Machine builders who supply bagging lines for cement, feed and fertiliser want to buy their sack palletizer complete: a robot arm on a floor rail, with its sack gripper, ready to bolt into the line. They add the conveyors, the fence and the control cabinet.

One arm has to serve several pallet places in a row. It lifts filled sacks off a roller table and stacks them flat; they never need tilting. The filling hopper stands over the pick point, so the wrist must stay beside it. A sack must stay held if power or air fails. Some buyers will fit grippers of their own. The air is always dusty. Fences are laid out by a mechanical limit to the arm's turning, which must hold at full speed with the rated load.

We expect to sell 200 a year.

| Need | Target or limit |
|---|---|
| Load at the tool face, gripper included | 180 kg at 3.2 m reach |
| Builder's equipment carried near the elbow | 40 kg |
| Sack | up to 50 kg, 350 mm wide, 160 mm thick |
| Sack centre, sideways from the tool axis | at least 550 mm |
| Travel along the rail | at least 2 m, at 1 m/s or more |
| Turning of the arm | a full turn, at 90°/s or more |
| Floor strip for the rail | 5.5 x 1.2 m |
| Arm's mounting face (existing line layouts) | 600 mm above the floor |
| Mass without cabinet | 3,000 kg |
| Tool face | ISO 9409-1-125-6-M10 |
| Roller table | rollers at 108 mm centres, gaps 40 mm |
| Supply | 400 V three-phase, 24 V, air at 6 bar |
| Protection of drives and electrics | IP54 |
| Manufacturing cost | 60,000 euros |

The designer's answer:

I call the axes A1 (turning), A2 (shoulder), A3 (elbow), A5 (wrist tilt) and A6 (tool).

**What 180 kg does at full stretch**

1. *Load cases.* The shoulder stands 350 mm out from A1, so the load hangs 2.85 m from it: 180 x 9.81 x 2.85 = 5.0 kN m. With the links, the wrist and 50 kg of equipment I estimate 10.9 kN m at A2 and 4.1 at A3. The carriage feels about 13 kN m of tipping. Gripper and sack weigh about 120 kg, but hang far off the tool axis.

**Reaching a row of pallets**

2. *A rail, not a longer arm.* A fixed arm would need about 1 m more reach to cover the same row. The load alone would then put 180 x 9.81 x 3.85 = 6.8 kN m on the shoulder, a third more. The arm is 350 + 1,350 + 1,220 + 280 = 3,200 mm long.

3. *Five driven axes.* Sacks stay flat, so no roll axis is needed. Parallelogram rods could keep the tool level, but 1.2 kN m of wrist moment on a 150 mm crank is 8 kN in rods whose pivots all wear in dust. I drive A5 instead, with the same motor as A6.

**A shoulder that one motor cannot hold**

4. *Counterbalance.* The A2 motor gives 30 N m x 221 x 0.85 = 5.6 kN m. A motor twice as strong would be a special for one axis. A gas-loaded cylinder does the rest: 1,571 mm² of annulus at about 158 bar pulls 24.8 kN on a 232 mm lever, or 5.8 kN m. Together that is 11.4 against 10.9. A1, A2 and A3 can then share one motor, bought 600 a year, which serves the cost target.

5. *The other joints.* Each has a bought cycloidal unit whose preloaded bearings are the joint's only bearings.
   - A1: 222:1 turns 4,000 rpm into 108°/s; the unit limits rated torque to 4.9 kN m.
   - A3: 5.3 kN m against 4.1.
   - A5: even with all 120 kg at the sack's centre, 120 x 9.81 x 0.915 = 1.08 kN m; the wrist's own weight adds about 0.13, against 1.25 available.
   - A6: 0.67 kN m turns 120 kg at 0.635 m with about 14 rad/s².

**More than a full turn, and still a hard stop**

6. *Trailing stop.* A fixed post would meet the column's dog at about ±173°. So the dog pushes a slider 58 mm along a slot in the base, which allows ±185°. A folding steel buffer at each end absorbs 165 kN x 42 mm = 6,930 J, once.

**Iron near the floor, aluminium at the end**

7. *Castings.* Base, column and link arm are ductile iron; forearm and wrist are A356. At equal walls, iron would weigh 2.6 times as much where it hurts the shoulder most. Cored sand castings give closed oil rooms and curved walls without welding, and 200 a year pays for patterns.

8. *Screws on soft metal.* Twelve M10 screws clamp the forearm to the A5 unit with about 48 kN each. Their heads alone would press 450 MPa into the casting. A steel ring, 100 to 144 mm across, spreads this to 79 MPa.

**A rail that is pulled up as well as pressed down**

9. *Guides.* Rows 740 mm apart turn 13 kN m into 17.6 kN per side. Only 8.6 kN of weight stands on each, so one side lifts; plain rollers would leave the rail. Profile guides hold both ways. The worst block sees about 16 kN of its 77.

10. *Bed.* Box beams 150 x 200 x 8 rest on sleepers 1,030 mm apart; 16 kN at mid-span bends them 0.06 mm. Two 2,440 mm modules each fit the gantry mill's table.

11. *Drive.* The speed at which a ball screw starts to whip falls with the square of its length, so a longer rail would need another drive. A rack does not care about length. The 20-tooth, module 4 pinion runs at 298 rpm for 1.25 m/s and gives 4.1 kN, or 10.3 at peak, on about 1.75 t. A jack screw sets the backlash.

12. *End stops.* A runaway brings ½ x 1,750 x 1.25² = 1.4 kJ, plus about 0.3 kJ in the motor's rotor and 0.5 kJ of thrust over 50 mm. Two dampers take 3.7 kJ.

**Holding a sack from below**

13. *Claws and pad.* Suction alone drops a dusty sack when air fails. Two claws of five 12 mm tines, at 108 mm pitch, reach between the rollers; a suction pad steadies the sack from above. A 350 mm sack covers the last 60 mm of the tines and tries to open each claw with 245 N x 80 mm = 20 N m; on their tips, with 27 N m. Check valves on the cylinders lock in 61 N m, and the valves keep their position without power.

14. *Frame.* It carries the head 635 mm beside the tool axis. Mild steel tube, 40 x 4, is cheap and easy to weld.

**Cables and hoses**

15. Motor cables make one loose turn in a tray inside the foot of the base, then rise through the hollow A1 unit and run inside link arm and forearm, with open loops past the joints. Air and valve cable run outside in a conduit to a rotary feed-through at A6, so that the tool can turn ±350°.

**Making**
- Castings: sand-cast, then milled; gear and motor seats get O-ring fits.
- Bed and carriage: cut, welded, stress-relieved, then milled, so that the seats stay true. Only the drive's seat is milled before welding, in the loose plate.
- Gears: hobbed, case-hardened, ground. Pins: turned, with ground journals.
- Covers, boxes and brackets: laser-cut, some bent.
- Bought: motors, gear units, counterbalance, guides, rack, chain, cylinders, valves.

**Assembly and service**
1. Bolt the bed modules together; fit tray, guides, rack, end stops and chain.
2. Lower the carriage on its blocks; fit the drive and set its mesh.
3. Build the arm on a stand: column and base, link arm, forearm, wrist, counterbalance.
4. Lay the harness while the base is open from below, then close tray and covers.
5. Bolt the arm to the pedestal, then fit gripper and hoses.

Split covers open the joints without unplugging the harness. The crash buffers, slider and keeper are replaced after a crash.

**Check against the brief**
- Load and reach: load not yet shown; reach missed by 5 mm with the tool level, at 3,195 mm, because A2 stops 5° above level. The link arm must grow by 6 mm: 350 + 1,356 x cos 5° + 1,220 + 280 = 3,201 mm. The shoulder's margin is only 5%, on an estimated moment, and gas 20 °C colder takes about 0.4 of the 0.5 kN m left. The moment must be worked out from the parts' masses, with the longer link, and the gas charge raised to suit. Without gas pressure the motor holds the load only on peak torque. A pressure switch must stop the arm when gas is lost, and the A2 brake must catch it alone, with well over the 10,900 / 221 = 49 N m at the motor that only hold it still.
- Equipment: the drives' loads include 50 kg, which leaves A2 as open as above; the forearm's lug offers only two 6.6 mm holes, so the fixing is to be tested. The lug must stay, as it holds the casting on the mill, but the forearm needs a milled pad as well, with four threads set well apart, their size to be worked out for 40 kg in full motion.
- Sack: met; 414 mm between the claw arms, 187 mm under the pad.
- Sack offset: met, 635 mm.
- Travel: met, 2.4 m at 1.25 m/s.
- Turning: met, 370° at 105°/s.
- Mechanical limit: to be tested with the drive cut; I estimate 6,890 J against 6,930, almost no margin. Missed if the motor still drives: its peak of 80 N m x 222 x 0.85 = 15.1 kN m over 42 mm at a radius of 294 mm adds 2.2 kJ. With a fifth more for my estimate, the buffer must fold 1.2 x 6,890 J / (165 - 51 kN) = 73 mm. That lengthens the slot, widens its tower and asks for a dog that stays on the slider to the end; the fence must allow for the 14° of folding. The plastic buffers of A2, A3 and A5 do not stop a full-speed runaway. The builder's cabinet needs a safety-rated monitor of position and speed, and the arm a resolver board fit to feed it. The monitor must cut the drives and drop the brakes while the buffers can still catch these axes; how early is to be worked out.
- Floor strip: met; about 5.0 x 1.04 m, including 70 mm where the chain's bend overhangs the bed.
- Mounting face: met, 600 mm.
- Mass: met on an estimate of 2,663 kg.
- Tool face: met, six M10 on a 125 mm circle and a 160 mm spigot; the feed-through stands 32 mm out of its middle, so a builder's own gripper needs an opening there.
- Supply: met; 400 V motors, 24 V brakes and valves, cylinders and ejector for 6 bar.
- Roller table: met, 12 mm tines in 40 mm gaps.
- Held sack: met by calculation; to be tested.
- IP54: to be tested on the motors, gear units and electrics, whose housings it rates. A bare rack has no such rating, but protection from dust is missed there: the rack lies open, and only a greased felt pinion looks after it. Brushes under the carriage, before and behind the two pinions, must sweep its teeth; how these wear in cement dust is to be tested.
- Cable life: to be tested. The coil under A1 flexes about as hard as on a 44 mm radius, where 88 is usual. It needs a longer, wider course that halves this bending, or cables rated for it; what fits the base is to be worked out.
- Cost: not costed; bought parts, castings and hours must be added up against the 60,000 euros before release. Shared motors, welded mild steel and bought gear units serve it.

**An arm that can still outrun its stops**

The model that follows has none of these eight changes yet. All hold up its release: four guard people, load, reach and dust are needs of the brief, and the coil decides how long the cables last.

design.py (build123d, millimetres) builds the pieces and their assembly, and ends with product, the parts list, where each made piece names the folder of its shop programs. Its other words: bodies: what moves as one, the first standing still; joins: how the copies of a body hold; joints: a tree, each at 0 in the pose drawn; stops: copies that meet at the end of a range; loops: pins that close a linkage; couples: gears, screws, belts and cables; followers: pushed along until they touch; order: each copy with the way it comes from, and how far; show: about six seconds of the product at work; stands: false if it is held, hung or bolted down; mounted: what a wall, door or bench holds; pushed: stays until it is moved on; carries: the load of its use; yearly: how many are made in a year; spec: the ratings, loads, sizes and flows of such a product; drives: what moves each axis; tools: tool points with their payload; harnesses: wires and cables with their ends, holds and runs, cut to length. Part 1 of 6:

FILE: design.py
"""Five-axis palletizing robot, 180 kg at 3.2 m, on a rack-driven floor track, with a sack gripper."""

import math
from bisect import bisect
from functools import cache
from itertools import accumulate
from typing import NamedTuple

from build123d import *
from build123d.topology.shape_core import SkipClean


# In every link X is forward, Y is to the robot's left (the side of the motors) and Z is up.
FRONT, BACK, LEFT, RIGHT, UP, DOWN = (Vector(v) for v in ((1, 0, 0), (-1, 0, 0), (0, 1, 0), (0, -1, 0), (0, 0, 1), (0, 0, -1)))


class Motor(NamedTuple):
    """A servomotor: its flange face lies on z = 0 and its shaft points down."""
    side: float
    length: float
    spigot: float
    bolt_circle: float
    screw: int
    flange: float
    shaft: float
    shaft_length: float
    key: float
    end_screw: int
    torque: float = 0  # N m without end, at standstill
    peak: float = 0
    amps: float = 0
    overhang: float = 9  # of a pinion, beyond the shaft's end
    screw_length: int = 35

    @property
    def key_top(self):
        """From the axis to the back of the DIN 6885 key."""
        return self.shaft / 2 + (3 if self.key > 6 else 2.5)


class Reducer(NamedTuple):
    """A two-stage cycloidal gear unit: its flange seats on z = 0 and its output looks up."""
    flange_d: float
    pilot_d: float
    sunk: float
    flange: float
    output_z: float
    output_d: float
    case_screws: tuple  # count, bolt circle, thread, length
    output_screws: tuple
    sun_teeth: int
    planet_teeth: int
    module: float
    rated: float  # N m at half the top speed of its axis
    peak: float
    hollow: float = 0

    @property
    def crank_r(self):
        return self.module * (self.sun_teeth + self.planet_teeth) / 2

    @property
    def ratio(self):
        return 1 + RING_PINS * self.planet_teeth / self.sun_teeth

    def r(self, share):
        """A radius inside the unit, as a share of the pilot's."""
        return round(share * self.pilot_d / 2, 1)

    def z(self, share):
        """A height inside the unit, from the input end (0) to the output end of the case (1)."""
        return round(share * (self.sunk + self.output_z - OUTPUT_PILOT - RAW_GAP) - self.sunk, 1)


class Spur(NamedTuple):
    """The spur stage ahead of a hollow gear unit."""
    module: float
    pinion: int
    wheel: int
    width: float
    bolt_circle: float
    screw: int


class Folded(NamedTuple):
    """Bent sheet: the corners (x, z) of its outside, turning left; it is width wide about y = 0."""
    corners: list
    thickness: float
    radius: float
    width: float


class Bore(NamedTuple):
    """A hole from at along way. Kinds: through, blind, spot (flat-bottomed), ream, tap (blind), tap through."""
    at: Vector
    way: Vector
    d: float
    depth: float
    kind: str = "through"
    fine: float = 0  # the pitch of a fine thread

    @property
    def pitch(self):
        return self.fine or PITCH.get(self.d, 0)


class Seat(NamedTuple):
    """A milled round face or pilot bore. Its floor lies at at and looks along way; as cast, metal stands depth high from the diameter inner outward."""
    at: Vector
    way: Vector
    d: float
    inner: float
    depth: float
    pilot: bool = False


class Flat(NamedTuple):
    """A milled oblong face or pocket. Its floor lies on z = 0 of place, and metal stands depth high on it; its corners keep the radius of the cutter."""
    place: Location
    x0: float
    x1: float
    y0: float
    y1: float
    depth: float
    cutter: float = 19.05

    @property
    def at(self):
        return self.place.position

    @property
    def way(self):
        return heading(self.place)


class Screws(NamedTuple):
    """Screws of one size, whose heads bear at places and which clamp grip of metal. They are class 10.9, in the gear units 12.9, torqued, and set with thread locker."""
    places: list
    d: int
    length: int
    grip: float
    standard: str = "ISO4762"


PITCH = {3: 0.5, 4: 0.7, 5: 0.8, 6: 1, 8: 1.25, 10: 1.5, 12: 1.75, 16: 2, 20: 2.5, 24: 3}
CLEARANCE = {3: 3.4, 4: 4.5, 5: 5.5, 6: 6.6, 8: 9, 10: 11, 12: 13.5, 16: 17.5, 24: 25}
CAP_HEAD = {3: (5.5, 2.5), 4: (7, 3), 5: (8.5, 4), 6: (10, 5), 8: (13, 6), 10: (16, 8), 12: (18, 10), 16: (24, 14), 20: (30, 17)}  # across, key
HEX_HEAD = {10: (16, 6.4), 12: (18, 7.5), 16: (24, 10), 24: (36, 15)}  # across flats, high

# Axes
BASE_Z = 600
SHOULDER_X, SHOULDER_Z = 350, 675
LINK_LENGTH = 1350
ARM_LENGTH = 1220
FLANGE_X, FLANGE_Z = 280, -250
A1, A2, A3, A6 = 131, -82, 87, 64
A5 = -(A2 + A3)
# A5's range is what keeps the flange level from 55 above to 125 below the horizontal forearm
RANGE = {"A1": (-185, 185), "A2": (-140, -5), "A3": (0, 155), "A5": (-125, 55), "A6": (-350, 350)}
OVERRUN = 2  # degrees from the end of a range to its buffer
MASTERING = {"A1": -20, "A2": -60, "A3": 90, "A5": 0, "A6": 0}  # where the pin of each zero gauge finds its notch

# Motors and gearing
MAIN_MOTOR = Motor(190, 255, 180, 215, 12, 18, 32, 58, 10, 12, 30, 80, 19)
ELBOW_MOTOR = MAIN_MOTOR._replace(screw_length=45)  # forearm and wrist body are aluminium, and take longer screws
WRIST_MOTOR = Motor(110, 205, 95, 130, 8, 12, 19, 40, 6, 6, 8.6, 22, 9, screw_length=30)
TRACK_MOTOR = Motor(190, 330, 180, 215, 12, 18, 32, 58, 10, 12, 18, 54, 10)  # IEC 60072 flange FF215, as on the main motors
A1_GEAR = Reducer(490, 400, 70, 80, 122, 330, (18, 460, 12, 100), (18, 284, 16, 50), 51, 66, 2, 4900, 11000, 80)
A2_GEAR = Reducer(390, 330, 50, 30, 95, 270, (24, 360, 12, 50), (18, 222, 16, 55), 18, 99, 1.25, 7000, 15500)
A3_GEAR = Reducer(330, 284, 55, 26, 80, 232, (24, 310, 10, 55), (12, 172, 16, 55), 18, 93, 1, 5500, 12200)
A5_GEAR = Reducer(230, 190, 25, 20, 65, 156, (12, 212, 8, 45), (12, 124, 10, 45), 16, 68, 1, 1300, 3200)
A6_GEAR = Reducer(236, 200, 50, 15, 45, 164, (12, 220, 8, 40), (6, 136, 10, 25), 40, 23, 2, 700, 1700, 60)
A1_SPUR = Spur(2.5, 23, 97, 25, 130, 8)
A6_SPUR = Spur(1.5, 29, 111, 15, 100, 6)
RING_PINS, OUTPUT_PILOT, CASE_PILOT = 40, 5, 12
A1_MOTOR_X, A1_MOTOR_Z = -A1_SPUR.module * (A1_SPUR.pinion + A1_SPUR.wheel) / 2, 512
A6_MOTOR_X, A6_MOTOR_Z = FLANGE_X + A6_SPUR.module * (A6_SPUR.pinion + A6_SPUR.wheel) / 2, -35
A2_MOTOR_Y, A3_MOTOR_Y, A5_MOTOR_Y = 105, 105, 122
A3_MOTOR_TURN, A5_MOTOR_TURN = 12, 25
COLUMN_Z, A2_SEAT_Y, A3_SEAT_Y, A5_SEAT_Y, A6_SEAT_Z = 350, -60, -75, 55, -180
FIT = 0.04  # by which a pilot is under its size; its bore is H7
GEAR_EFFICIENCY, RACK_EFFICIENCY = 0.85, 0.92
CORD, GLAND_DEPTH, GLAND_WIDTH, SPIGOT_LENGTH = 3, 2.3, 4, 3.5  # the O-rings that close the oil rooms
PLUG_PITCH, PLUG_RING = 1.5, (16, 20, 1.5)  # DIN 908 M16 x 1.5 on a DIN 7603 ring
EDGE_BREAK, RIM_BREAK = 0.25, 0.5  # on the cut edges that a hand meets, of large plates and of castings; small pieces are tumbled
STOCK = 4  # left on those faces of the castings that are machined
FACE_MILL = 50
RAW_GAP, CASE_RELIEF = STOCK + 1, 3  # a gear unit clears what stays as cast by more than the stock; behind its pilot the case steps in
BUFFER, SHOULDER_BUFFER, WRIST_BUFFER = (50, 20, 10, 12), (50, 30, 10, 12), (20, 10, 6, 8)  # across, high, thread, its length
CRASH_BUFFER, CRASH_WALL = (40, 60, 8, 7), 4
THRUST_RING, WRIST_DOWEL = (100, 144, 9.525), (8, 20)  # the ring spreads the preload of the A5 output screws on the aluminium
DIAMOND_HEAD, DIAMOND_PRESS = (7.97, 6.4, 2), 0.02  # the wrist dowel is a diamond pin: over its lands, over its relieved corners, width of a land; its shank is p6
GAUGE_THREAD, GAUGE_EAR, GAUGE_REACH = (12, 1), 25, 33  # a zero gauge's thread, the ear that carries it, and from its collar to the notch

# Base
FOOT, FOOT_CORNER, FOOT_THICK = 830, 95, 28
FOOT_BOLTS = [(sx * x, sy * y) for x, y in ((380, 300), (300, 380)) for sx in (1, -1) for sy in (1, -1)]
FOOT_PINS, FOOT_PIN, FOOT_PIN_SUNK = [(385, -240), (-385, 240)], (16, 40), 14  # a round and a flattened pin locate the base
BASE_TOP, BASE_WALL, NECK_D = COLUMN_Z - A1_GEAR.output_z, 13, 410
BASE_LEVELS = [(15, 232, 409, 348, 200), (182, 112, 398, 250, 170), (210, 100, 222, 222, 100)]  # z, then two corners of each eight-sided level
FORK_WINDOW = [(200, 78, 22), (368, 78, 22), (368, 154, 16), (200, 174, 22)]
TOWER_X, TOWER_WIDTH, TOWER_TOP = -350, 296, 315
# A1 turns more than a full turn, so its stop trails: a cast dog of the column pushes a slider along a slot of the tower until a crash buffer meets the slot's end.
# In an overrun the buffer folds, stops the outstretched arm with its rated load and its rotor, and is replaced
DOG, DOG_Z, DOG_OVERRUN = ((256, 22), (299, 15)), (318, 337), 1  # radius and half width of its inner and outer end; its tip and its root; degrees from the end of the range
SLIDER, SLIDER_NOSE, SLIDER_X, SLIDER_PLAY, SLOT_DEPTH, SLOT_FLOOR = (70, 54, 74), (55, 20), -294, 0.5, 55, 17.5
SLIDER_POCKET, SLIDER_POCKET_AT = (54, 17), (-5, 35)  # the buffers lie close under the dog, beside a solid inner cheek
SLIDER_GAP, SLIDER_RADII = 2, (8, 2)  # under the dog; of its upright and its lower edges
SLIDER_TRAVEL = round(SLIDER_NOSE[1] / 2 + DOG[0][1] + DOG[0][0] * math.sin(math.radians(RANGE["A1"][1] + DOG_OVERRUN - 180)) - SLIDER_PLAY)
SLOT_END = SLIDER_TRAVEL + SLIDER[1] / 2 - SLIDER_POCKET[1] + CRASH_BUFFER[1]
KEEPER, KEEPER_T = [(-318, SLOT_END, 4), (-275, SLOT_END, 3), (-266, 146, 3), (TOWER_X + 2, 146, 4)], 6.35  # one half of its outline, which clears the folds of the buffers
COIL_TRAY, COIL_TRAY_FLANGE, COIL_TRAY_Z = (182, 46, 3.3), (410, 470), 57  # radius, depth and wall of the pan in which the cable coil of A1 glides

# Column
DRUM_R, COLUMN_WALL = A1_GEAR.flange_d / 2, 13
BARREL_R, CHEEK_Y, MOTOR_OPENING, COLUMN_TOP = 212, 210, 316, SHOULDER_Z + 260
MOTOR_PLATE = 18  # under the A2 motor; no riser reaches it, so it is little thicker than the wall that feeds it
CHEEK_OUTLINE = [(165, 815), (60, 715), (-35, 585), (-92, 490), (-108, 425), (-70, 384), (40, 374), (170, 386), (290, 416), (400, 460)]
TAIL_ROWS = [(-512, -148, 30, 546, 692, 3.4), (-390, -150, 72, 510, 694, 3.8), (-320, -152, 118, 452, 692, 4.5), (-200, -154, 158, 408, 694, 5),
             (-70, -150, 166, 398, 708, 5), (60, -88, 160, 404, 756, 5), (130, -40, 150, 430, 762, 4), (190, -5, 130, 470, 745, 4)]
WELL = [(-312, -108, 60), (-160, -132, 200), (-50, -128, 60), (114, -24, 30), (114, 100), (70, 125), (-160, 133, 200), (-312, 104, 60)]
TAIL_WINDOW = [(-128, 466, 14), (-400, 596, 34), (-170, 622, 200), (-40, 612, 14)]
PIVOT_X, PIVOT_Z, PIVOT_D, PIVOT_DEPTH, TAIL_Y, CAP_Y, CAP_D = -440, 622, 50, 70, -175, 14, 76

# Link arm: X runs along it and Z to its back
LINK_Y, LINK_THICK, LINK_WALL = -150, 160, 17
LINK_HUBS, LINK_CORES = (198, 168), (120, 110)
LINK_WAIST = [(130, 191), (280, 173), (460, 151), (660, 135), (880, 129), (1080, 138), (1240, 158)]
LINK_OPENINGS, LINK_COVER_Y = (264, 212), LINK_Y - LINK_THICK - 4
STRIKER_TURN, STRIKER_T, BUFFER_Y = 92, 60, -112
STRIKER_HEAD = [(172, -160), (262, -160), (262, -88, 16), (200, -88, 8), (196, -108, 6), (172, -112, 4)]  # radius, y
STRIKER_ROOT, STRIKER_ROOT_Y = [(140, -118), (266, -36, 24), (266, 36, 24), (140, 118), (174, 0, 120)], (-193, -146)  # the web that ties it to the hub
EYE_X, EYE_Z, EYE_Y, EYE_PIN_D, EYE_SHANK_D, EYE_BOSS, BALANCER_Y = 30, 250, -262, 40, 46, 86, -230

# Forearm and wrist
ARM_WALL, ELBOW_R, TIP_R, TIP_Y, TIP_OPENING, SKIRT_Y = 13, 190, 118, -135, 150, -143
ARM_ROWS = [(-ELBOW_R, -225, 96, -186, 190, 3.2), (20, -225, 97, -186, 190, 3.2), (170, -185, 92, -150, 180, 3.3), (330, -136, 76, -128, 162, 3.4), (560, -132, 48, -114, 134, 3.2),
            (850, -130, 14, -106, 108, 3.2), (1080, -128, -9, -106, 106, 3.4), (1200, -124, -18, -100, 100, 3.6)]
ARM_RIB = [(90, 66, 104, 4, 72, 2), (300, 56, 92, 10, 62, 2), (480, 40, 67, 18, 52, 2), (660, 20, 34, 26, 42, 2)]
WRIST_ROWS = [(-124, 58, 166, -124, 124, 4.5), (14, 58, 166, -152, 122, 4.5), (110, 44, 160, -182, 44, 4), (200, 20, 148, -184, -24, 4), (290, 0, 128, -160, -44, 3.5), (380, -10, 60, -110, -60, 3)]
WRIST_ROOM = [(30, 80, 146, -142, -104, 3), (80, 64, 149, -162, -60, 3.5), (140, 50, 144, -172, -50, 3.5), (230, 30, 128, -166, -50, 3.5)]
POT_LEVELS = [(-206, 129, 129, 129), (-165, 132, 140, 132), (-110, 126, 165, 124), (A6_MOTOR_Z - 3, 112, 178, 112)]  # z, to the rear, to the nose, to the side

# Counterbalance, boxes and covers
BALANCER_D, BALANCER_LENGTH, BALANCER_ROD, BALANCER_BORE, BALANCER_HUB, JOURNAL_D = 84, 470, 40, 60, 108, 60
MANIFOLD_X, ACCUMULATOR_Z, OIL_WAY, GALLERY_R = 300, 112, 8, 42
BALANCER_ROOM, BALANCER_PISTON = (64, 446), (-470, -448)  # from the tail pivot, and from the eye: stroke is left when an A2 buffer is crushed
COVER_T, GROMMET_D, TIE_MOUNT, HOSE_CLAMP = 3.04, 50, 16, (68, 60)  # a grommet's hole passes an M23 plug beside the other cables
CABLE_CLAMP, CLAMP_FLANGE = (40, 22), (78, 66, 5)  # bore and height; the flange's diameter, bolt circle and thickness
INSERTS = {"Base insert": 28, "Arm insert": 23, "Wrist insert": 18, "Outlet insert": 16}  # their bores are a tenth under the bundles that they grip
COLUMN_CLAMP, WRIST_CLAMP, AXIS_CLAMP = (26, 29), (20, 26), (31, 27)  # bore, and its height over the foot
BOX_X, BOX_PLATE_T, BOX_BAR = TOWER_X - 3, 4.76, 20
HOOD = Folded([(BOX_X - BOX_PLATE_T, 320), (-540, 340), (-602, 42), (BOX_X - BOX_PLATE_T, 42)], COVER_T, 4, TOWER_WIDTH)
BOX_OUTLINE, GASKET_T, GASKET_GAP = [(BOX_X, 324, 4), (-543, 344, 11), (-607, 38, 11), (BOX_X, 38, 4)], 3, 2
RDC_SIZE, RDC_T, BOOT_D, BOOT_LENGTH = (180, 160, 72), 6.35, 50, 34
BOARD_SIZE, BOARD_HOLES, BOARD_WINDOW, STANDOFF = (166, 120, 1.6), (154, 108), 40, 10

# Track
MODULE_LENGTH, WORKING_TRAVEL = 2440, (-1500, 900)  # the bed is two welded modules, each of which fits the table of the gantry mill
CARRIAGE_X, CARRIAGE_WIDTH, CARRIAGE_T = (-465, 660), 830, 25.4
TRACK_X, TRACK_LENGTH = (sum(CARRIAGE_X) + sum(WORKING_TRAVEL)) / 2, 2 * MODULE_LENGTH
SWITCH_OVERRUN, TRACK_OVERRUN = 10, 40  # from the end of the working travel to the limit switch, and to the dampers
TRAVEL = (WORKING_TRAVEL[0] - TRACK_OVERRUN, WORKING_TRAVEL[1] + TRACK_OVERRUN)
SLEEPER, SLEEPER_X = (200, 1040, 19.05), (220, 1250, 2280)  # from the joint of the modules
BEAM, BEAM_Y = (150, 200, 8, 12), 350  # width, height, wall, corner
TIE, JOINT_BAR = (100, 100, 5, 8), (20, 90)
SEAT, SEAT_T = (120, 25), 20  # the bar, and what is left of it once the welded bed is milled
SEAT_Z = SLEEPER[2] + BEAM[1] + SEAT_T
GUIDE, GUIDE_Y, GUIDE_PITCH, GUIDE_HOLES = (45, 38), 370, 105, 36
SEAT_LENGTH = GUIDE_PITCH * GUIDE_HOLES / 2
BLOCK, BLOCK_X, BLOCK_HOLES = (139, 86, 60), (-380, 575), 60
RACK_MODULE, RACK_TEETH, RACK_SIDE, RACK_Y, PINION_TEETH = 4, 216, 39, 283, 20
RACK_PITCH = RACK_MODULE * math.pi
RACK_LENGTH = RACK_TEETH * RACK_PITCH
BLOCK_SEAT, DRIVE_SEAT = 2.5, 1.5  # milled into the carriage plate
CARRIAGE_Z = SEAT_Z + BLOCK[2] - BLOCK_SEAT
PEDESTAL, PEDESTAL_T, TOP_PLATE, TOP_STOCK, TOP_T = (600, 660), 12.7, 860, 25.4, 22
PEDESTAL_HEIGHT = BASE_Z - TOP_T - CARRIAGE_Z - CARRIAGE_T
GUSSET, GUSSET_Y = (155, 170), 284
SHELF, SHELF_T, SHELF_Z = (-900, -TOP_PLATE / 2, -270, 90), 9.53, BASE_Z - 8
DRIVE_X, GEARBOX_RATIO = 528, 10
GEARBOX = Motor(142, 236, 130, 165, 10, 15, 40, 97, 12, 12, 450, overhang=8)  # IEC 60072 flange FF165
GEARBOX_SHOULDER, GEARBOX_PILOT, GEARBOX_NOSE = 34, 15, 100
# The gearbox stands on a plate that a jack screw pushes toward the rack: 0.25 inside the nominal centre distance the backlash is 0.06
DRIVE_PLATE, DRIVE_PLATE_T, DRIVE_PLATE_STOCK, DRIVE_PLAY, MESH_SET = [(104, -112, 8), (104, 22, 6), (74, 22, 6), (74, 74, 12)], 22, 25.4, 1.5, 0.25
FELT_TEETH, FELT_WIDTH, FELT_AXLE, FELT_LEAD = 18, 35, 12, 11  # the felt pinion that greases the rack runs so many teeth from the drive
SHIELD_TOP, SHIELDS = 350, 4  # the brake bends 1250 at most, so each cover is four lengths
SHIELD = Folded([(0, 40), (0, SHIELD_TOP), (-82, SHIELD_TOP)], 2.28, 3, TRACK_LENGTH / SHIELDS - 1)
CHAIN_PITCH, CHAIN_HEIGHT, CHAIN_WIDTH, CHAIN_X, CHAIN_Y = 80, 78, 230, -872, -105
CHAIN_HEADINGS = [180, *[182.2] * 10, *(180 + 22.5 * k for k in range(1, 8)), *[360] * 19]
TRAY = (290, 40, 4)
CHAIN_LANES = {"Dress pack": 78, "Motor supply": 38, "Data": -3, "Track drive": -42, "Earth": -72}
PLATE_T, ADAPTER_STOCK, ADAPTER_RECESS = 9.53, 19.05, 5
ADAPTER_T = ADAPTER_STOCK - ADAPTER_RECESS

# Gripper, in the tool flange's frame
FRAME_X, FRAME_WIDTH, FRAME_HEIGHT, TUBE, TUBE_WALL = (-125, 745), 250, 320, 40, 4
FRAME_MIDDLE, HEAD_X, NECK, HEAD_PLATE = sum(FRAME_X) / 2, 635, (150, 5), 260
PROFILE_LENGTH, PROFILE_Y, PROFILE_TOP, PROFILE = 680, 115, -460, (30, 60)
CLAW_X, CLAW_SHAFT = 225, 20
PILLOW_HEIGHT, PILLOW_FOOT, PILLOW_SLOTS, PILLOW_RING, PILLOW_WASHER = 33.3, (127, 38, 14), 95, (-12.7, 18.3), (9, 28, 3)  # UCP204
CLAW_Z = PROFILE_TOP - PROFILE[1] - PILLOW_HEIGHT
CLAW_OPEN, LEVER, CYLINDER_Y, CYLINDER_SPAN, CYLINDER_BORE = 60, 60, 62, 280, 50
TINE_BAR, TINE_BAR_Z = (8, 470, 50), -85
TINE_D, TINE_PITCH, TINE_POINT = 12, 108, 3
TINE = (TINE_D, [(0, 0), (0, -135), (-124, -135)], 30)

# Places of the links
BASE = Pos(0, 0, BASE_Z)
COLUMN = BASE * Rot(0, 0, A1)
SHOULDER = Pos(SHOULDER_X, 0, SHOULDER_Z)
LINK = COLUMN * SHOULDER * Rot(0, A2, 0)
ARM = LINK * Pos(LINK_LENGTH, 0, 0) * Rot(0, A3, 0)
WRIST = ARM * Pos(ARM_LENGTH, 0, 0) * Rot(0, A5, 0)
TOOL = WRIST * Pos(FLANGE_X, 0, FLANGE_Z) * Rot(0, 0, A6)


# ---------------------------------------------------------------- Forms


def facing(at, way, x=None):
    """A place whose z axis looks along way."""
    way = Vector(way)
    return Plane(at, x or (LEFT if abs(way.X) > 0.5 else FRONT - way * way.X), way).location


def polar(r, degrees):
    return r * math.cos(math.radians(degrees)), r * math.sin(math.radians(degrees))


def rod(d, a, b):
    a, b = Vector(a), Vector(b)
    return Solid.make_cylinder(d / 2, (b - a).length, Plane(a, z_dir=b - a))


def block(x0, x1, y0, y1, z0, z1):
    return Solid.make_box(x1 - x0, y1 - y0, z1 - z0, Plane((x0, y0, z0)))


def outline(corners):
    """A closed outline through corners (x, y) or (x, y, radius)."""
    points, bends = [Vector(c[0], c[1]) for c in corners], []
    for k, (p, c) in enumerate(zip(points, corners)):
        u, v = (points[k - 1] - p).normalized(), (points[(k + 1) % len(points)] - p).normalized()
        r, half = c[2] if len(c) > 2 else 0, math.radians(u.get_angle(v)) / 2
        bends.append((p + u * (r / math.tan(half)), p + (u + v).normalized() * (r / math.sin(half) - r), p + v * (r / math.tan(half))) if r else (p,))
    edges = []
    for before, bend in zip(bends[-1:] + bends, bends):
        if (bend[0] - before[-1]).length > 1e-6:
            edges.append(Edge.make_line(before[-1], bend[0]))
        if len(bend) > 1:
            edges.append(Edge.make_three_point_arc(*bend))
    return Face(Wire(edges))


def oblong(x0, x1, y0, y1, r=0):
    return [(x0, y0, r), (x1, y0, r), (x1, y1, r), (x0, y1, r)]


def octagon(a, b, c, d, r=0):
    """Eight corners, mirrored from (a, b) and (c, d)."""
    return [(x, y, r) for x, y in ((c, d), (a, b), (-a, b), (-c, d), (-c, -d), (-a, -b), (a, -b), (c, -d))]


def mirrored(half, axis):
    """An outline that is symmetric about "x" or "y", from the corners of one half."""
    return [*half, *((x, -y, *r) if axis == "x" else (-x, y, *r) for x, y, *r in half[::-1])]


def prism(corners, axis, start, end):
    """An outline drawn out along "x" (corners are y, z), "y" (x, z) or "z" (x, y)."""
    plane, way = {"x": (Plane.YZ, FRONT), "y": (Plane.XZ, LEFT), "z": (Plane.XY, UP)}[axis]
    return Solid.extrude(Pos(way * start) * (plane * outline(corners)), way * (end - start))


def turned(corners, at=Location()):
    """A profile of corners (r, z) turned about the z axis of a place."""
    return at * Solid.revolve(Plane.XZ * outline(corners), 360, Axis.Z)


def ring(inner, outer, z0, z1):
    return turned(oblong(inner / 2, outer / 2, z0, z1))


def cushion(points, y0, y1, edge, wall=0, lean=(0, 0)):
    """A slab between y0 and y1 inside a smooth outline of points (x, z), counter-clockwise; its sides are drafted and round in by edge. Its left face leans by lean along x and z. With wall: the room inside."""
    line = Edge.make_spline([Vector(x, 0, z) for x, z in points], periodic=True)
    spots = [(line.position_at(k / 48), line.tangent_at(k / 48).cross(LEFT)) for k in range(48)]
    middle, half, faces = (y0 + y1) / 2, (y1 - y0) / 2 - wall, []
    for side, tilt in ((1, Vector(lean[0], 0, lean[1])), (-1, Vector())):
        wires = []
        for rise, inset in ((0, 0), (0.3, 0.04), (0.56, 0.13), (0.78, 0.31), (0.93, 0.61), (1, 1)):
            plan = [p + n * (wall + (edge - wall / 2) * inset) for p, n in spots]
            wires.append(Wire(Edge.make_spline([p + LEFT * (middle + (side * half + tilt.dot(p - spots[0][0])) * rise) for p in plan], periodic=True, parameters=list(range(49)))))
        faces += [f for f in Solid.make_loft(wires).faces() if abs(f.center().Y - middle) > 0.01]
    return Solid(Shell(faces)).fix()


def section(x, y0, y1, z0, z1, n, mid, slope):
    """The outline across X at x: y0 to y1 wide at height mid, z0 to z1 high. n: 2 an ellipse, 6 nearly square. Both halves lean in by slope, the draft."""
    y, half, edges = (y0 + y1) / 2, (y1 - y0) / 2, []
    for high in (z1 - mid, z0 - mid):
        lean = min(slope * abs(high), 0.6 * half)
        turns = [k * math.pi / 400 for k in range(401)]
        rise = [abs(math.sin(t)) ** (2 / n) if 0 < k < 400 else 0 for k, t in enumerate(turns)]
        fine = [complex(y + (half - lean * r) * math.copysign(abs(math.cos(t)) ** (2 / n), math.cos(t)), mid + high * r) for t, r in zip(turns, rise)]
        run = [0, *accumulate(abs(b - a) for a, b in zip(fine, fine[1:]))]
        spots = [(bisect(run, s := run[-1] * k / 12) - 1, s) for k in range(1, 12)]
        points = [fine[0], *(fine[i] + (fine[i + 1] - fine[i]) * ((s - run[i]) / (run[i + 1] - run[i])) for i, s in spots), fine[-1]]
        ways = [Vector(0, -lean, way * high).normalized() * (run[-1] / 12) for way in (1, -1)]
        edges.append(Edge.make_spline([Vector(x, p.real, p.imag) for p in points], ways, parameters=list(range(13)), scale=False))
    return Wire(edges)


def even(rows):
    """Rows at even steps, on curves that pass through the given ones and never overshoot them."""
    steps = [math.hypot(b[0] - a[0], max(abs(v - u) for u, v in zip(a[1:5], b[1:5]))) for a, b in zip(rows, rows[1:])]
    rates = [[(v - u) / h for u, v in zip(a, b)] for a, b, h in zip(rows, rows[1:], steps)]
    slopes = [rates[0], *([2 * p * q / (p + q) if p * q > 0 else 0 for p, q in zip(a, b)] for a, b in zip(rates, rates[1:])), rates[-1]]
    out, count = [], min(max(round(sum(steps) / 18), 14), 48)
    for i in range(count):
        s, k = i * sum(steps) / (count - 1), 0
        while k < len(steps) - 1 and s > steps[k]:
            s, k = s - steps[k], k + 1
        t, h = s / steps[k], steps[k]
        out.append([(1 + 2 * t) * (1 - t) ** 2 * a + t * (1 - t) ** 2 * h * p + t * t * (3 - 2 * t) * b + t * t * (t - 1) * h * q for a, b, p, q in zip(rows[k], rows[k + 1], slopes[k], slopes[k + 1])])
    return out


def lofted(rows, wall=0, barrel=0, mid=None):
    """A smooth body along X through rows (x, y0, y1, z0, z1, n), which begins with a barrel about Y of that radius. With wall: the room inside."""
    rows = [(x + wall * (k == 0), y0 + wall, y1 - wall, z0 + wall, z1 - wall, n, (z0 + z1) / 2 if mid is None else mid) for k, (x, y0, y1, z0, z1, n) in enumerate(rows)]
    if barrel:
        x, y0, y1, z0, z1, n, m = rows[0]
        rows[:1] = [(x + (barrel - wall) * (1 - math.sqrt(1 - f * f)), y0 + 0.06 * (y1 - y0) * (1 - f), y1 - 0.22 * (y1 - y0) * (1 - f) ** 2, m + (z0 - m) * f, m + (z1 - m) * f, n, m)
                    for f in (0.15, 0.3, 0.45, 0.6, 0.72, 0.83, 0.92, 0.97, 1)]
    return Solid.make_loft([section(*r, 0.03) for r in even(rows)])


# ---------------------------------------------------------------- Holes and screws


def point(place, x=0, y=0, z=0):
    return (place * Pos(x, y, z)).position


def heading(place, way=UP):
    return point(place, *way) - place.position


def numbers(vector):
    return [round(v, 6) + 0 for v in vector]


def circle_of(place, count, diameter, z=0, start=0, flip=False):
    """Places on a bolt circle about the z axis of a place."""
    return [place * Pos(*polar(diameter / 2, start + 360 * k / count), z) * Rot(180 * flip, 0, 0) for k in range(count)]


def sunk(place, d, depth, kind="through", z=0):
    """A hole that runs down the z axis of a place, from z."""
    return Bore(point(place, z=z), heading(place, DOWN), d, depth, kind)


def clear(screws):
    return [sunk(p, CLEARANCE[screws.d], screws.grip) for p in screws.places]


def spotted(screws, d, depth):
    return [sunk(p, d, depth, "spot", depth) for p in screws.places]


def tapped(screws, through=0):
    """Blind threads, a tap's lead deeper than the screws reach, or threads through a wall of that thickness."""
    return [sunk(p, screws.d, through or round(screws.length - screws.grip) + (2 if screws.d < 10 else 3), "tap through" if through else "tap", -screws.grip) for p in screws.places]


def tap_drill(bore):
    return {(8, 1.25): 6.8, (12, 1.75): 10.2}.get((bore.d, bore.pitch), bore.d - bore.pitch)


def cutters(features):
    """The solids that holes, seats and flats take away. A blind thread is drilled 3 pitches deeper; a pilot bore has a lead-in of 1."""
    solids = []
    for f in features:
        if isinstance(f, Flat):
            solids.append(f.place * prism(oblong(f.x0, f.x1, f.y0, f.y1, f.cutter / 2), "z", 0, f.depth))
            continue
        r = f.d / 2
        if isinstance(f, Seat) and f.pilot:
            wall = [(r, 0), (r, f.depth - 1), (r + 1.5, f.depth + 0.5), (0, f.depth + 0.5)]
        elif isinstance(f, Bore) and f.kind == "tap":
            core, deep = tap_drill(f) / 2, f.depth + 3 * f.pitch
            wall = [(r, 0), (r, f.depth), (core, f.depth), (core, deep), (0, deep + 0.6 * core)]
        elif isinstance(f, Bore) and f.kind in ("ream", "blind"):
            wall = [(r, 0), (r, f.depth + 0.5), (0, f.depth + 0.5 + 0.6 * r)]
        else:
            wall = [(r, 0), (r, f.depth), (0, f.depth)]
        solids.append(turned([(0, 0), *wall], Plane(f.at, z_dir=f.way).location))
    return solids


def threads(features):
    return [{"male": False, "d": f.d, "pitch": f.pitch, "from": numbers(f.at), "to": numbers(f.at + f.way * f.depth)} for f in features if isinstance(f, Bore) and f.kind.startswith("tap")]


def stud(d, length, pitch=None):
    return [{"male": True, "d": d, "pitch": pitch or PITCH[d], "from": [0, 0, 0], "to": [0, 0, -length]}]


def faced(place, d, inner, depth=STOCK + 1):
    return Seat(place.position, heading(place), d, inner, depth)


def piloted(place, d, inner, depth):
    return Seat(point(place, z=-depth), heading(place), d, inner, depth, True)


def case_screws(gear, place):
    count, circle, d, length = gear.case_screws
    return Screws(circle_of(place, count, circle, gear.flange), d, length, gear.flange)


def output_screws(gear, place):
    count, circle, d, length = gear.output_screws
    grip = length - round(1.3 * d)
    return Screws(circle_of(place, count, circle, gear.output_z + grip, 180 / count), d, length, grip)


def motor_screws(motor, place):
    return Screws(circle_of(place, 4, motor.bolt_circle, motor.flange, 45), motor.screw, motor.screw_length, motor.flange)


def cover_screws(place, opening):
    return Screws(circle_of(place, 6, opening + 20, COVER_T, 30), 6, 12, COVER_T, "ISO7380")


def clamp_screws(place, length):
    _, circle, thick = CLAMP_FLANGE
    return Screws(circle_of(place, 4, circle, thick, 45), 5, length, thick)


def gear_seat(gear, place, face_d):
    """Face, pilot bore and threads for the case of a gear unit."""
    cored = gear.pilot_d - 2 * STOCK
    return [faced(place, face_d, cored), piloted(place, gear.pilot_d, cored, CASE_PILOT + 1), *tapped(case_screws(gear, place))]


def output_seat(gear, place, cored):
    """Recess and spot-faced holes for the carrier of a gear unit."""
    screws = output_screws(gear, place)
    return [piloted(place * Pos(0, 0, gear.output_z - OUTPUT_PILOT) * Rot(180, 0, 0), gear.output_d, cored, OUTPUT_PILOT), *spotted(screws, CAP_HEAD[screws.d][0] + 4, STOCK), *clear(screws)]


def motor_seat(motor, place, face_d, cored):
    return [faced(place, face_d, cored), piloted(place, motor.spigot, cored, SPIGOT_LENGTH + GLAND_DEPTH), *tapped(motor_screws(motor, place))]


def cover_seat(place, opening, face_d):
    return [faced(place, face_d, opening, STOCK + 0.5), *tapped(cover_screws(place, opening))]


def stud_seat(place, d=8, depth=14, spot=26):
    """Spot face and thread for a clamp or an earth screw."""
    return [sunk(place, spot, 8, "spot", 8), sunk(place, d, depth, "tap")]


def oil_port(place, wall, spot=0):
    """The thread of an oil plug, with a spot face where the face is as cast."""
    return [*[sunk(place, spot, 8, "spot", 8)] * bool(spot), sunk(place, 16, wall, "tap through")._replace(fine=PLUG_PITCH)]


def boss(place, d, depth, high=2):
    """A cast boss, drafted, under a spot face."""
    return turned([(0, -depth), (d / 2 + 2, -depth), (d / 2, high), (0, high)], place)


def bossed(rooms, motor, place, depth):
    """Oil rooms, less the bosses that cover the blind threads of the motor's screws."""
    bosses = [rod(2 * motor.screw + 3, p.position, point(p, z=-motor.flange - depth)) for p in motor_screws(motor, place).places]
    return [room - bosses for room in rooms]


def chamber(gear, place, beyond):
    """The cored oil room behind a gear unit."""
    pilot, r = gear.pilot_d / 2 - STOCK, gear.pilot_d / 2 - CASE_RELIEF + RAW_GAP
    return turned([(0, 2 * STOCK), (pilot, 2 * STOCK), (pilot, -CASE_PILOT), (r, -CASE_PILOT), (r, -gear.sunk - 6, 6), *beyond], place)


def gauge_thread(axis, from_collar=False):
    d, pitch = GAUGE_THREAD
    mouth = GAUGES[axis] if from_collar else GAUGES[axis] * facing((0, 0, -GAUGE_EAR), DOWN)
    return sunk(mouth, d, GAUGE_EAR, "tap through")._replace(fine=pitch)


def notch(axis):
    """A drilled cone, whose lowest point the pin of a zero gauge finds."""
    return sunk(NOTCHES[axis], 8, 0.5, "blind")


# Drives, each in the link that carries its motor
A1_UNIT = facing((0, 0, COLUMN_Z), DOWN)
A2_UNIT = facing((SHOULDER_X, A2_SEAT_Y, SHOULDER_Z), RIGHT)
A3_UNIT = facing((0, A3_SEAT_Y, 0), RIGHT)
A5_UNIT = facing((0, A5_SEAT_Y, 0), RIGHT)
A6_UNIT = facing((FLANGE_X, 0, A6_SEAT_Z), DOWN)
A1_DRIVE = facing((A1_MOTOR_X, 0, A1_MOTOR_Z), UP, LEFT)
A2_DRIVE = facing((SHOULDER_X, A2_MOTOR_Y, SHOULDER_Z), LEFT, BACK)
A3_DRIVE = Rot(0, A3_MOTOR_TURN, 0) * facing((0, A3_MOTOR_Y, 0), LEFT, UP)
A5_DRIVE = Rot(0, A5_MOTOR_TURN, 0) * facing((0, A5_MOTOR_Y, 0), LEFT, UP)
A6_DRIVE = facing((A6_MOTOR_X, 0, A6_MOTOR_Z), UP, BACK)
# The same gear units, in the link that their carrier is bolted to
A2_OUTPUT = facing((0, A2_SEAT_Y, 0), RIGHT)
A3_OUTPUT = Pos(LINK_LENGTH, 0, 0) * A3_UNIT
A5_OUTPUT = Pos(ARM_LENGTH, 0, 0) * A5_UNIT
A6_OUTPUT = Pos(-FLANGE_X, 0, -FLANGE_Z) * A6_UNIT
A1_SEAL, A6_SEAL = Pos(0, 0, A1_MOTOR_Z), Pos(FLANGE_X, 0, A6_MOTOR_Z)

# Covers, pins, boxes, buffers, plugs and clamps on the castings
SHOULDER_COVER, ELBOW_COVER = facing((0, LINK_COVER_Y, 0), RIGHT), facing((LINK_LENGTH, LINK_COVER_Y, 0), RIGHT)
TIP_COVER = facing((ARM_LENGTH, TIP_Y, 0), RIGHT)
TAIL_PIN, TAIL_CAP = facing((PIVOT_X, TAIL_Y, PIVOT_Z), RIGHT), facing((PIVOT_X, CAP_Y, PIVOT_Z), LEFT)
EYE_PIN = facing((EYE_X, LINK_COVER_Y, EYE_Z), RIGHT)
EYE_PIN_SCREWS = Screws(circle_of(EYE_PIN, 4, 64, 10, 45), 8, 25, 10)
BOX_SCREWS = Screws([facing((BOX_X - BOX_PLATE_T, y, z), BACK) for y in (-118, 118) for z in (110, 250)], 8, 20, BOX_PLATE_T)
RDC = Pos(-376, -20, 470) * Rot(0, 35, 0) * Rot(180, 0, 0)  # resolver box, under the tail
RDC_PLATE_SCREWS = Screws([RDC * Pos(x, y, RDC_T) for x in (-55, 55) for y in (-40, 40)], 6, 16, RDC_T)
BOOT_GUARD = RDC * facing((10, -RDC_SIZE[1] / 2 - 1, -11), RIGHT)  # it closes the gap between the tail and the box, beside the cable boot
BOOT_GUARD_SCREWS = Screws([BOOT_GUARD * Pos(x, 0, COVER_T) for x in (-44, 44)], 8, 16, COVER_T, "ISO7380")
# The buffers lie beyond the controller's limits. Those of A2, A3 and A5 catch an axis that the brakes have slowed, or one that sinks with its brake released
SLOT = Flat(Pos(SLIDER_X, 0, TOWER_TOP - SLOT_DEPTH) * Rot(0, 0, 90), -SLOT_END, SLOT_END, -SLIDER[0] / 2 - SLIDER_PLAY, SLIDER[0] / 2 + SLIDER_PLAY, SLOT_DEPTH + 0.5)
SLIDER_BUFFERS = [facing((SLIDER_POCKET_AT[0], side * (SLIDER[1] / 2 - SLIDER_POCKET[1]), SLIDER_POCKET_AT[1]), LEFT * side) for side in (-1, 1)]
KEEPER_SCREWS = Screws([Pos(x, y, TOWER_TOP + KEEPER_T) for x, y in mirrored([(-339, 137), (-282, 137)], "x")], 6, 16, KEEPER_T)
COIL_TRAY_PLACE = facing((0, 0, COIL_TRAY_Z), DOWN)
COIL_TRAY_SCREWS = Screws([COIL_TRAY_PLACE * Pos(x, y, COIL_TRAY[2]) for x in (-110, 110) for y in (-220, 220)], 6, 12, COIL_TRAY[2], "ISO7380")
A2_STRIKES = [(SHOULDER * Rot(0, limit + way * OVERRUN - STRIKER_TURN, 0), way) for limit, way in zip(RANGE["A2"], (-1, 1))]  # the link arm's striker as it meets each buffer
A2_BUFFER_FOOT = STRIKER_T / 2 + SHOULDER_BUFFER[1]
A2_BUFFERS = [strike * facing((238, BUFFER_Y, -way * A2_BUFFER_FOOT), UP * way) for strike, way in A2_STRIKES]
A3_BUFFERS = [Rot(0, turn, 0) * facing((250, BUFFER_Y, -5 * way), UP * way) for turn, way in ((-140, 1), (47, -1))]
A5_LUG, A5_BUFFER_R, A5_STRIKER_SPAN = (150, 192), 136, 30
A5_BUFFERS = [Pos(ARM_LENGTH, 12, 0) * Rot(0, -turn, 0) * facing((A5_BUFFER_R, 0, 0), way) for turn, way in zip(A5_LUG, (DOWN, UP))]
A5_STRIKERS = [Rot(0, -turn - limit - way * OVERRUN, 0) * Pos(0, 0, way * WRIST_BUFFER[1]) * Rot(0, -way * A5_STRIKER_SPAN / 2, 0) for turn, limit, way in zip(A5_LUG, RANGE["A5"], (-1, 1))]
# Each axis has a gauge cartridge on one link and a notch on the other
GAUGES = {"A1": Rot(0, 0, 133) * Pos(312, 0, 383), "A2": SHOULDER * Rot(0, -40, 0) * facing((250, -113, 0), LEFT), "A3": Rot(0, 76, 0) * facing((210, -113, 0), LEFT),
          "A5": Rot(0, -sum(A5_LUG) / 2, 0) * facing((143, 79, 0), LEFT), "A6": facing((FLANGE_X, -147, FLANGE_Z + 26), RIGHT)}
NOTCHES = {axis: other * GAUGES[axis] * Pos(0, 0, -GAUGE_REACH) for axis, other in {
    "A1": Rot(0, 0, MASTERING["A1"]), "A2": Rot(0, -MASTERING["A2"], 0) * SHOULDER.inverse(), "A3": Pos(LINK_LENGTH, 0) * Rot(0, MASTERING["A3"], 0),
    "A5": Pos(ARM_LENGTH, 0) * Rot(0, MASTERING["A5"], 0), "A6": Rot(0, 0, -MASTERING["A6"]) * Pos(-FLANGE_X, 0, -FLANGE_Z)}.items()}
# Each oil room has two plugs, to fill and to drain: place, wall and spot face. The sump of A1 has one more, in the gear case; A6 is drained through its deck, with the wrist tipped flange upward
A1_DRAIN, DRAIN_THREAD, DRAIN_RING = Rot(0, 0, 70) * facing((A1_GEAR.pilot_d / 2 - 0.5, 0, 89), FRONT), (10, 1), (10, 14, 1)
A1_DRAIN_CUTS = [sunk(A1_DRAIN, 16, 1, "spot", 1), sunk(A1_DRAIN, DRAIN_THREAD[0], 15, "tap through")._replace(fine=DRAIN_THREAD[1])]
COLUMN_PLUGS = [(facing((0, DRUM_R - 3, 384), LEFT), 44, 26), (Pos(-10, 88, 494), 14, 26), *((A2_DRIVE * Pos(0, y, 0), 44) for y in (114, -114))]
ARM_PLUGS = [(A3_DRIVE * Pos(x, -109, 0), 36) for x in (26, -26)]
WRIST_PLUGS = [(Pos(FLANGE_X - 20, -68, A6_MOTOR_Z), 24, 32), (facing((FLANGE_X - 28, -124, -154), RIGHT), 30, 26), *((A5_DRIVE * Pos(0, y, 0), 26) for y in (66.5, -66.5))]
BASE_EARTH, COLUMN_EARTH = Pos(-396, -215, FOOT_THICK + 1), Pos(45, 80, A1_MOTOR_Z)
LINK_EARTH = A2_OUTPUT * Pos(-78, 0, A2_GEAR.output_z + output_screws(A2_GEAR, A2_OUTPUT).grip + 6)  # under the shoulder cover
SWIVEL, SWIVEL_ARM = Pos(FLANGE_X, 0, A6_MOTOR_Z + 3), Pos(0, 74, 7)  # the rotary feed-through on the tube of A6, and the screw that keeps its head from turning
COLUMN_HOSE_FEET = [Pos(-470, -60, 694) * Rot(0, 0, -55)]
BRACKET_X = 80
BRACKET = Pos(BRACKET_X, 0, A1_MOTOR_Z) * Rot(0, 0, 180)
BRACKET_SCREWS = Screws([BRACKET * Pos(0, y, COVER_T) for y in (-10, 10)], 8, 16, COVER_T)
COLUMN_CABLE_FEET = [facing((45, 2 - DRUM_R, 400), RIGHT, (-3, 0, 1))]  # the loop to the link arm passes over the trailing stop and the connector box
LINK_HOSE_FEET = [facing((x, LINK_Y - LINK_THICK - 2, z), RIGHT, heading(Rot(0, lean, 0), FRONT)) for x, z, lean in ((520, 20, 0), (1000, -30, 22))]
ARM_HOSE_FEET, ARM_HOSE_TURN = [facing((690, -133, 45), RIGHT)], -8
HOSE_BRACKET, HOSE_BRACKET_LENGTH = Pos(FLANGE_X + 25, -86, A6_MOTOR_Z) * Rot(0, 0, -96), 140  # it holds the conduit above all that turns with A6
HOSE_BRACKET_SCREWS = Screws([HOSE_BRACKET * Pos(x, 0, PLATE_T) for x in (-9, 9)], 6, 20, PLATE_T)
WRIST_HOSE_FOOT = HOSE_BRACKET * Pos(HOSE_BRACKET_LENGTH, 0, PLATE_T) * Rot(0, 0, 165)
THRUST_RING_PLACE = A5_OUTPUT * Pos(0, 0, A5_GEAR.output_z + output_screws(A5_GEAR, A5_OUTPUT).grip - THRUST_RING[2])
WRIST_DOWEL_PLACE = Pos(A5_GEAR.output_screws[1] / 2, 0, A5_GEAR.output_z)
ARM_GLAND = facing((520, -136, 30), RIGHT)
ARM_OUTLET = facing((215, 90, 90), LEFT)
WRIST_CABLE_FOOT = facing((FLANGE_X - 78, -20, A6_MOTOR_Z), UP, LEFT)


# ---------------------------------------------------------------- Castings


def join(solids):
    add(solids, clean=False)


def take(solids):
    add(solids, clean=False, mode=Mode.SUBTRACT)


def fixture_holes(at, way, across, depth):
    """Two holes in a lug, by which a casting is screwed to its milling fixture"""
    return [Bore(at + across.normalized() * side, way, CLEARANCE[6], depth) for side in (6, -6)]


def broken_rim(place, d, hole=False):
    """What is taken from the rim of a round face, or from the mouth of a hole in it. The face lies on z = 0 of place and looks up."""
    r, out = d / 2, -1 if hole else 1
    return turned([(r - out * (RIM_BREAK + 0.5), 0.5), (r + out * 0.5, -RIM_BREAK - 0.5), (r + out * 0.5, 0.5)], place)


def broken_mouths(bores):
    return [broken_rim(Plane(at, z_dir=way).location, b.d, hole=True) for b in bores for at, way in ((b.at, -b.way), (b.at + b.way * b.depth, b.way))]


FOOT_SCREWS = Screws([Pos(x, y, FOOT_THICK) for x, y in FOOT_BOLTS], 24, 80, FOOT_THICK + STOCK, "ISO4017")
BASE_FIXTURE = [Bore(Vector(sx * 338, sy * 338, FOOT_THICK + 2), DOWN, 9, FOOT_THICK) for sx in (1, -1) for sy in (1, -1)]  # holes for the milling fixture

BASE_CUTS = [*(faced(facing((x, y, 0), DOWN), 70, 0) for x, y in FOOT_BOLTS), *output_seat(A1_GEAR, A1_UNIT, 200),
             *(f for x, y in FOOT_PINS for f in (faced(facing((x, y, 0), DOWN), 46, 0), Bore(Vector(x, y), UP, FOOT_PIN[0], FOOT_THICK + 3, "ream"))),
             Flat(Pos(0, 0, TOWER_TOP), TOWER_X - 22, SLIDER_X + 60, -TOWER_WIDTH / 2 - 6, TOWER_WIDTH / 2 + 6, STOCK + 1), SLOT, *tapped(KEEPER_SCREWS), *tapped(COIL_TRAY_SCREWS), notch("A1"),
             *spotted(FOOT_SCREWS, 48, STOCK), *clear(FOOT_SCREWS), *tapped(BOX_SCREWS), *stud_seat(BASE_EARTH)]


def base_shell(wall=0):
    levels = [Pos(0, 0, z - (wall if k else 2 * wall)) * outline(octagon(a - wall / 2, b - wall, c - 1.3 * wall, d - wall / 2, 60 - wall)).outer_wire() for k, (z, a, b, c, d) in enumerate(BASE_LEVELS)]
    shell = Solid.make_loft(levels, ruled=True)
    return shell.fillet(20 - wall, [e for e in shell.edges() if abs(e.center().Z - BASE_LEVELS[1][0] + wall) < 0.1])


@cache
def base_casting():
    half, tower = FOOT / 2, TOWER_WIDTH / 2
    tunnels = [[(side * y, z, r) for y, z, r in FORK_WINDOW] for side in (1, -1)]
    with SkipClean(), BuildPart() as room:
        join(base_shell(BASE_WALL))
        join(prism([(TOWER_X + 16, -20), (-150, -20), (-150, 160), (-270, 160, 15), (-270, SLOT.at.Z - SLOT_FLOOR, 12), (TOWER_X + 16, SLOT.at.Z - SLOT_FLOOR, 12)], "y", 14 - tower, tower - 14))
        take([prism(oblong(side * (FORK_WINDOW[0][0] - BASE_WALL), side * FOOT, FORK_WINDOW[0][1] - BASE_WALL, 300, 30), "x", -FOOT, FOOT) for side in (1, -1)])
        take(turned([(0, BASE_TOP - 32), (160, BASE_TOP - 32), (176, BASE_TOP), (0, BASE_TOP)]))
    with SkipClean(), BuildPart() as base:
        with BuildSketch(Plane.XY.offset(5)):
            add(outline(octagon(half - FOOT_CORNER, half, half, half - FOOT_CORNER, 45)))
        extrude(amount=FOOT_THICK - 3, taper=3)
        fillet(base.edges().group_by(Axis.Z)[-1], 5)
        join([boss(facing((x, y, 0), DOWN), 52, 10, STOCK) for x, y in FOOT_BOLTS])
        join(base_shell())
        join(turned([(0, 190), (NECK_D / 2 + 3, 190), (NECK_D / 2, BASE_TOP + OUTPUT_PILOT, 4), (0, BASE_TOP + OUTPUT_PILOT)]))
        join(prism([(TOWER_X, 20), (-200, 20), (-200, 196), (-252, 215, 20), (-252, TOWER_TOP), (TOWER_X, TOWER_TOP, 8)], "y", -tower, tower))
        join([boss(facing((x, y, 0), DOWN), 34, 10, STOCK) for x, y in FOOT_PINS])
        join(prism([(-262, 232), (-228, 292, 12), (-228, TOWER_TOP), (-262, TOWER_TOP)], "y", -tower, tower) - rod(2 * DRUM_R + 8, (0, 0, 0), (0, 0, COLUMN_Z)))  # the tower's brow follows the gear ring
        join(prism(oblong(TOWER_X + 1, SLIDER_X + 32, 1 - tower, tower - 1, 4), "z", TOWER_TOP - 10, TOWER_TOP + STOCK))  # pad of the keeper
        join(NOTCHES["A1"] * Solid.make_loft([Pos(0, 0, z) * outline(oblong(x0, x1, -w, w, 8)).outer_wire() for z, x0, x1, w in ((-164, -46, 22, 13), (-40, -9, 13, 10), (0, -8, 11, 9))], ruled=True))  # post of the A1 notch
        take(SLOT.place * prism(oblong(SLOT.x0 + STOCK, SLOT.x1 - STOCK, SLOT.y0 + STOCK, SLOT.y1 - STOCK, 10), "z", STOCK, 2 * SLOT_DEPTH))
        take(room.part)
        join([boss(p * Pos(0, 0, -BOX_PLATE_T), 26, 30, 0) for p in BOX_SCREWS.places] + [boss(p * Pos(0, 0, -COIL_TRAY[2]), 18, 14, 0) for p in COIL_TRAY_SCREWS.places])
        take([prism(t, "x", -FOOT, FOOT) for t in tunnels])  # fork tunnels
        take(prism(oblong(-90, 90, 60, 230, 25), "x", TOWER_X - 60, TOWER_X + 30))  # cable way from the connector box
        take(rod(200, (0, 0, 150), (0, 0, 250)))
    return base.part


def make_base():
    casting = base_casting()
    with SkipClean(), BuildPart() as base:
        join(casting)
        take(cutters(BASE_FIXTURE + BASE_CUTS))
    return base.part


# Ears and lugs hold the column on the mill and stay on it
DRUM_EARS = [Vector(*polar(DRUM_R + 16, a), 394) for a in (130, -50, -138)]
COLUMN_LUGS = [Pos(578, 40, 690), Pos(-526, -70, 612) * Rot(0, 180, 0), Pos(372, 40, 436) * Rot(0, 62, 0)]
COLUMN_FIXTURE = [*(b for p in DRUM_EARS for b in fixture_holes(p, DOWN, p.cross(UP), 36)), *(b for p in COLUMN_LUGS for b in fixture_holes(p.position, RIGHT, heading(p), 40))]
COLUMN_CUTS = [*gear_seat(A1_GEAR, A1_UNIT, 2 * DRUM_R + 6), *gear_seat(A2_GEAR, A2_UNIT, 410),
               faced(A1_SEAL, 136, 96), *motor_seat(MAIN_MOTOR, A1_DRIVE, 250, 100), piloted(A1_SEAL, 110, 96, 13), *motor_seat(MAIN_MOTOR, A2_DRIVE, 274, 120),
               faced(TAIL_PIN, 112, 42), piloted(TAIL_PIN, PIVOT_D, 42, PIVOT_DEPTH + 2), faced(TAIL_CAP, CAP_D + 2, 42), *tapped(RDC_PLATE_SCREWS), sunk(BRACKET, 46, 8, "spot", 8), *tapped(BRACKET_SCREWS),
               *(sunk(p, SHOULDER_BUFFER[2], 16, "tap") for p in A2_BUFFERS), gauge_thread("A1"), gauge_thread("A2"), *tapped(BOOT_GUARD_SCREWS),
               *(f for plug in COLUMN_PLUGS for f in oil_port(*plug)), *(f for p in (*COLUMN_HOSE_FEET, *COLUMN_CABLE_FEET, COLUMN_EARTH) for f in stud_seat(p))]


def buffer_lug(strike, way):
    """The lug of an A2 buffer. It reaches over the gear unit, and tapers into the cheek behind the buffer."""
    seat = [(212, -138, 8), (206, -54, 4), (166, -44), (176, 70), (264, -50, 60), (264, -138, 24)]
    root = [(156, -76, 4), (156, -54, 2), (118, -44), (128, 0), (168, -50, 20), (168, -76, 6)]
    return strike * Solid.make_loft([Pos(0, 0, -way * (A2_BUFFER_FOOT + z)) * outline(corners).outer_wire() for corners, z in ((seat, 0), (seat, 50), (root, 90))], ruled=True)


def stop_dog():
    """Its flanks lie flat on the nose of the trailing stop while the buffer folds; above them it flares into the drum."""
    (inner, wide), (outer, narrow) = DOG
    tip = [(inner, wide, 3), (outer, narrow, 3)]
    levels = [(DOG_Z[0], tip), (DOG_Z[1], tip), (COLUMN_Z + 4, [(inner - 4, 46, 3), (outer, 26, 6)]), (COLUMN_Z + 8, [(DRUM_R - 20, 66, 3), (outer, 26, 6)]), (404, [(DRUM_R - 30, 66, 3), (outer - 26, 26, 6)])]
    return Solid.make_loft([Pos(0, 0, z) * outline(mirrored(half, "x")).outer_wire() for z, half in levels], ruled=True)


@cache
def column_casting():
    cheek = [(SHOULDER_X + x, SHOULDER_Z + z) for x, z in (polar(BARREL_R, a) for a in range(-50, 111, 20))] + CHEEK_OUTLINE
    motor_face = A2_SEAT_Y - A2_MOTOR_Y
    with SkipClean(), BuildPart() as column:
        join(cushion(cheek, A2_SEAT_Y + 6, CHEEK_Y, 26, lean=(0.04, 0.03)))
        join(lofted(TAIL_ROWS, barrel=72))
        join([buffer_lug(*strike) for strike in A2_STRIKES])
        join(GAUGES["A2"] * prism([(-38, -GAUGE_EAR, 4), (15, -GAUGE_EAR, 4), (15, 0, 4), (-16, 0, 4), (-16, 66, 30), (-60, 110), (-60, 68), (-38, 58, 4)], "y", -15, 15))  # ear of the A2 gauge
        take(Rot(0, 0, 25) * prism(oblong(-72, 48, 450, 630, 40), "y", -220, -30))  # cable way to the link arm
        take(prism(WELL, "z", 640, 950))  # well of the A1 motor
        take(prism(TAIL_WINDOW, "y", 40, 300))
        take(turned([(0, 70), (MOTOR_OPENING / 2, 70), (MOTOR_OPENING / 2, 96, 12), (MOTOR_OPENING / 2 + 24, 125), (0, 125)], A2_DRIVE))
        take(cushion(cheek, A2_SEAT_Y + 6, CHEEK_Y, 26, COLUMN_WALL, (0.04, 0.03)))
        take(lofted(TAIL_ROWS, COLUMN_WALL + 1, 72))
        join(turned([(0, COLUMN_Z - STOCK), (DRUM_R, COLUMN_Z - STOCK), (DRUM_R, 432, 60), (160, 495, 60), (0, 497)]))
        join(Pos(A1_MOTOR_X, 0) * prism(octagon(76, 99, 99, 76, 12), "z", 440, A1_MOTOR_Z + STOCK))
        join([boss(A1_SEAL, 128, 25, STOCK), boss(BRACKET, 42, 22), boss(COLUMN_EARTH, 22, 22)])
        join(turned([(0, STOCK), (201, STOCK), (201, -36), (182, -58), (142, motor_face + MOTOR_PLATE + 2), (132, motor_face - STOCK), (0, motor_face - STOCK)], A2_UNIT))
        join(turned([(0, STOCK), (50, STOCK), (52, -80), (38, -110), (38, -150), (54, TAIL_Y - CAP_Y + 16), (54, TAIL_Y - CAP_Y - 16, 5), (0, TAIL_Y - CAP_Y - 16)], TAIL_PIN))
        join([Rot(0, 0, math.degrees(math.atan2(p.Y, p.X))) * prism([(DRUM_R - 15, -55), (DRUM_R + 30, -24, 12), (DRUM_R + 30, 24, 12), (DRUM_R - 15, 55)], "z", p.Z - 36, p.Z) for p in DRUM_EARS])
        join([p * prism([(-32, -36), (14, -17, 10), (14, 17, 10), (-32, 36)], "y", -40, 0) for p in COLUMN_LUGS])
        join(GAUGES["A1"] * prism([(-52, -22), (14, -13, 12), (14, 13, 12), (-52, 22)], "z", -GAUGE_EAR, 0))  # nose of the A1 gauge
        join(stop_dog())
        split(bisect_by=Plane.XY.offset(COLUMN_TOP), keep=Keep.BOTTOM)  # flat on which it stands for milling
        join([boss(p * Pos(0, 0, -RDC_T), 18, 30, 0) for p in RDC_PLATE_SCREWS.places] + [boss(p, 22, 26) for p in COLUMN_HOSE_FEET + COLUMN_CABLE_FEET])
        join([p * prism([(-10, 9, 8), (10, 9, 8), (20, -44, 4), (-20, -44, 4)], "z", -COVER_T - 26, -COVER_T) for p in BOOT_GUARD_SCREWS.places])
        take(bossed([chamber(A1_GEAR, A1_UNIT, [(135, COLUMN_Z - 483, 20), (48, COLUMN_Z - 483), (48, -180), (0, -180)]),
                     prism(oblong(A1_MOTOR_X - 66, A1_MOTOR_X + 50, -72, 72, 30), "z", 415, 482)], MAIN_MOTOR, A1_DRIVE, 34))  # with the room of the A1 pinion
        take(rod(100, (A1_MOTOR_X, 0, 470), (A1_MOTOR_X, 0, 530)))
        take(bossed([chamber(A2_GEAR, A2_UNIT, [(127, motor_face + MOTOR_PLATE, 10), (60, motor_face + MOTOR_PLATE), (60, motor_face - 10), (0, motor_face - 10)])], MAIN_MOTOR, A2_DRIVE, 38))
        take(turned([(0, TAIL_Y - CAP_Y - 10), (21, TAIL_Y - CAP_Y - 10), (21, STOCK), (41, STOCK), (42, 14), (46, 40), (52, 70), (0, 70)], TAIL_CAP))
        take(rod(56, point(RDC, z=5), point(RDC, z=-45)))  # cable way to the resolver box
    return column.part
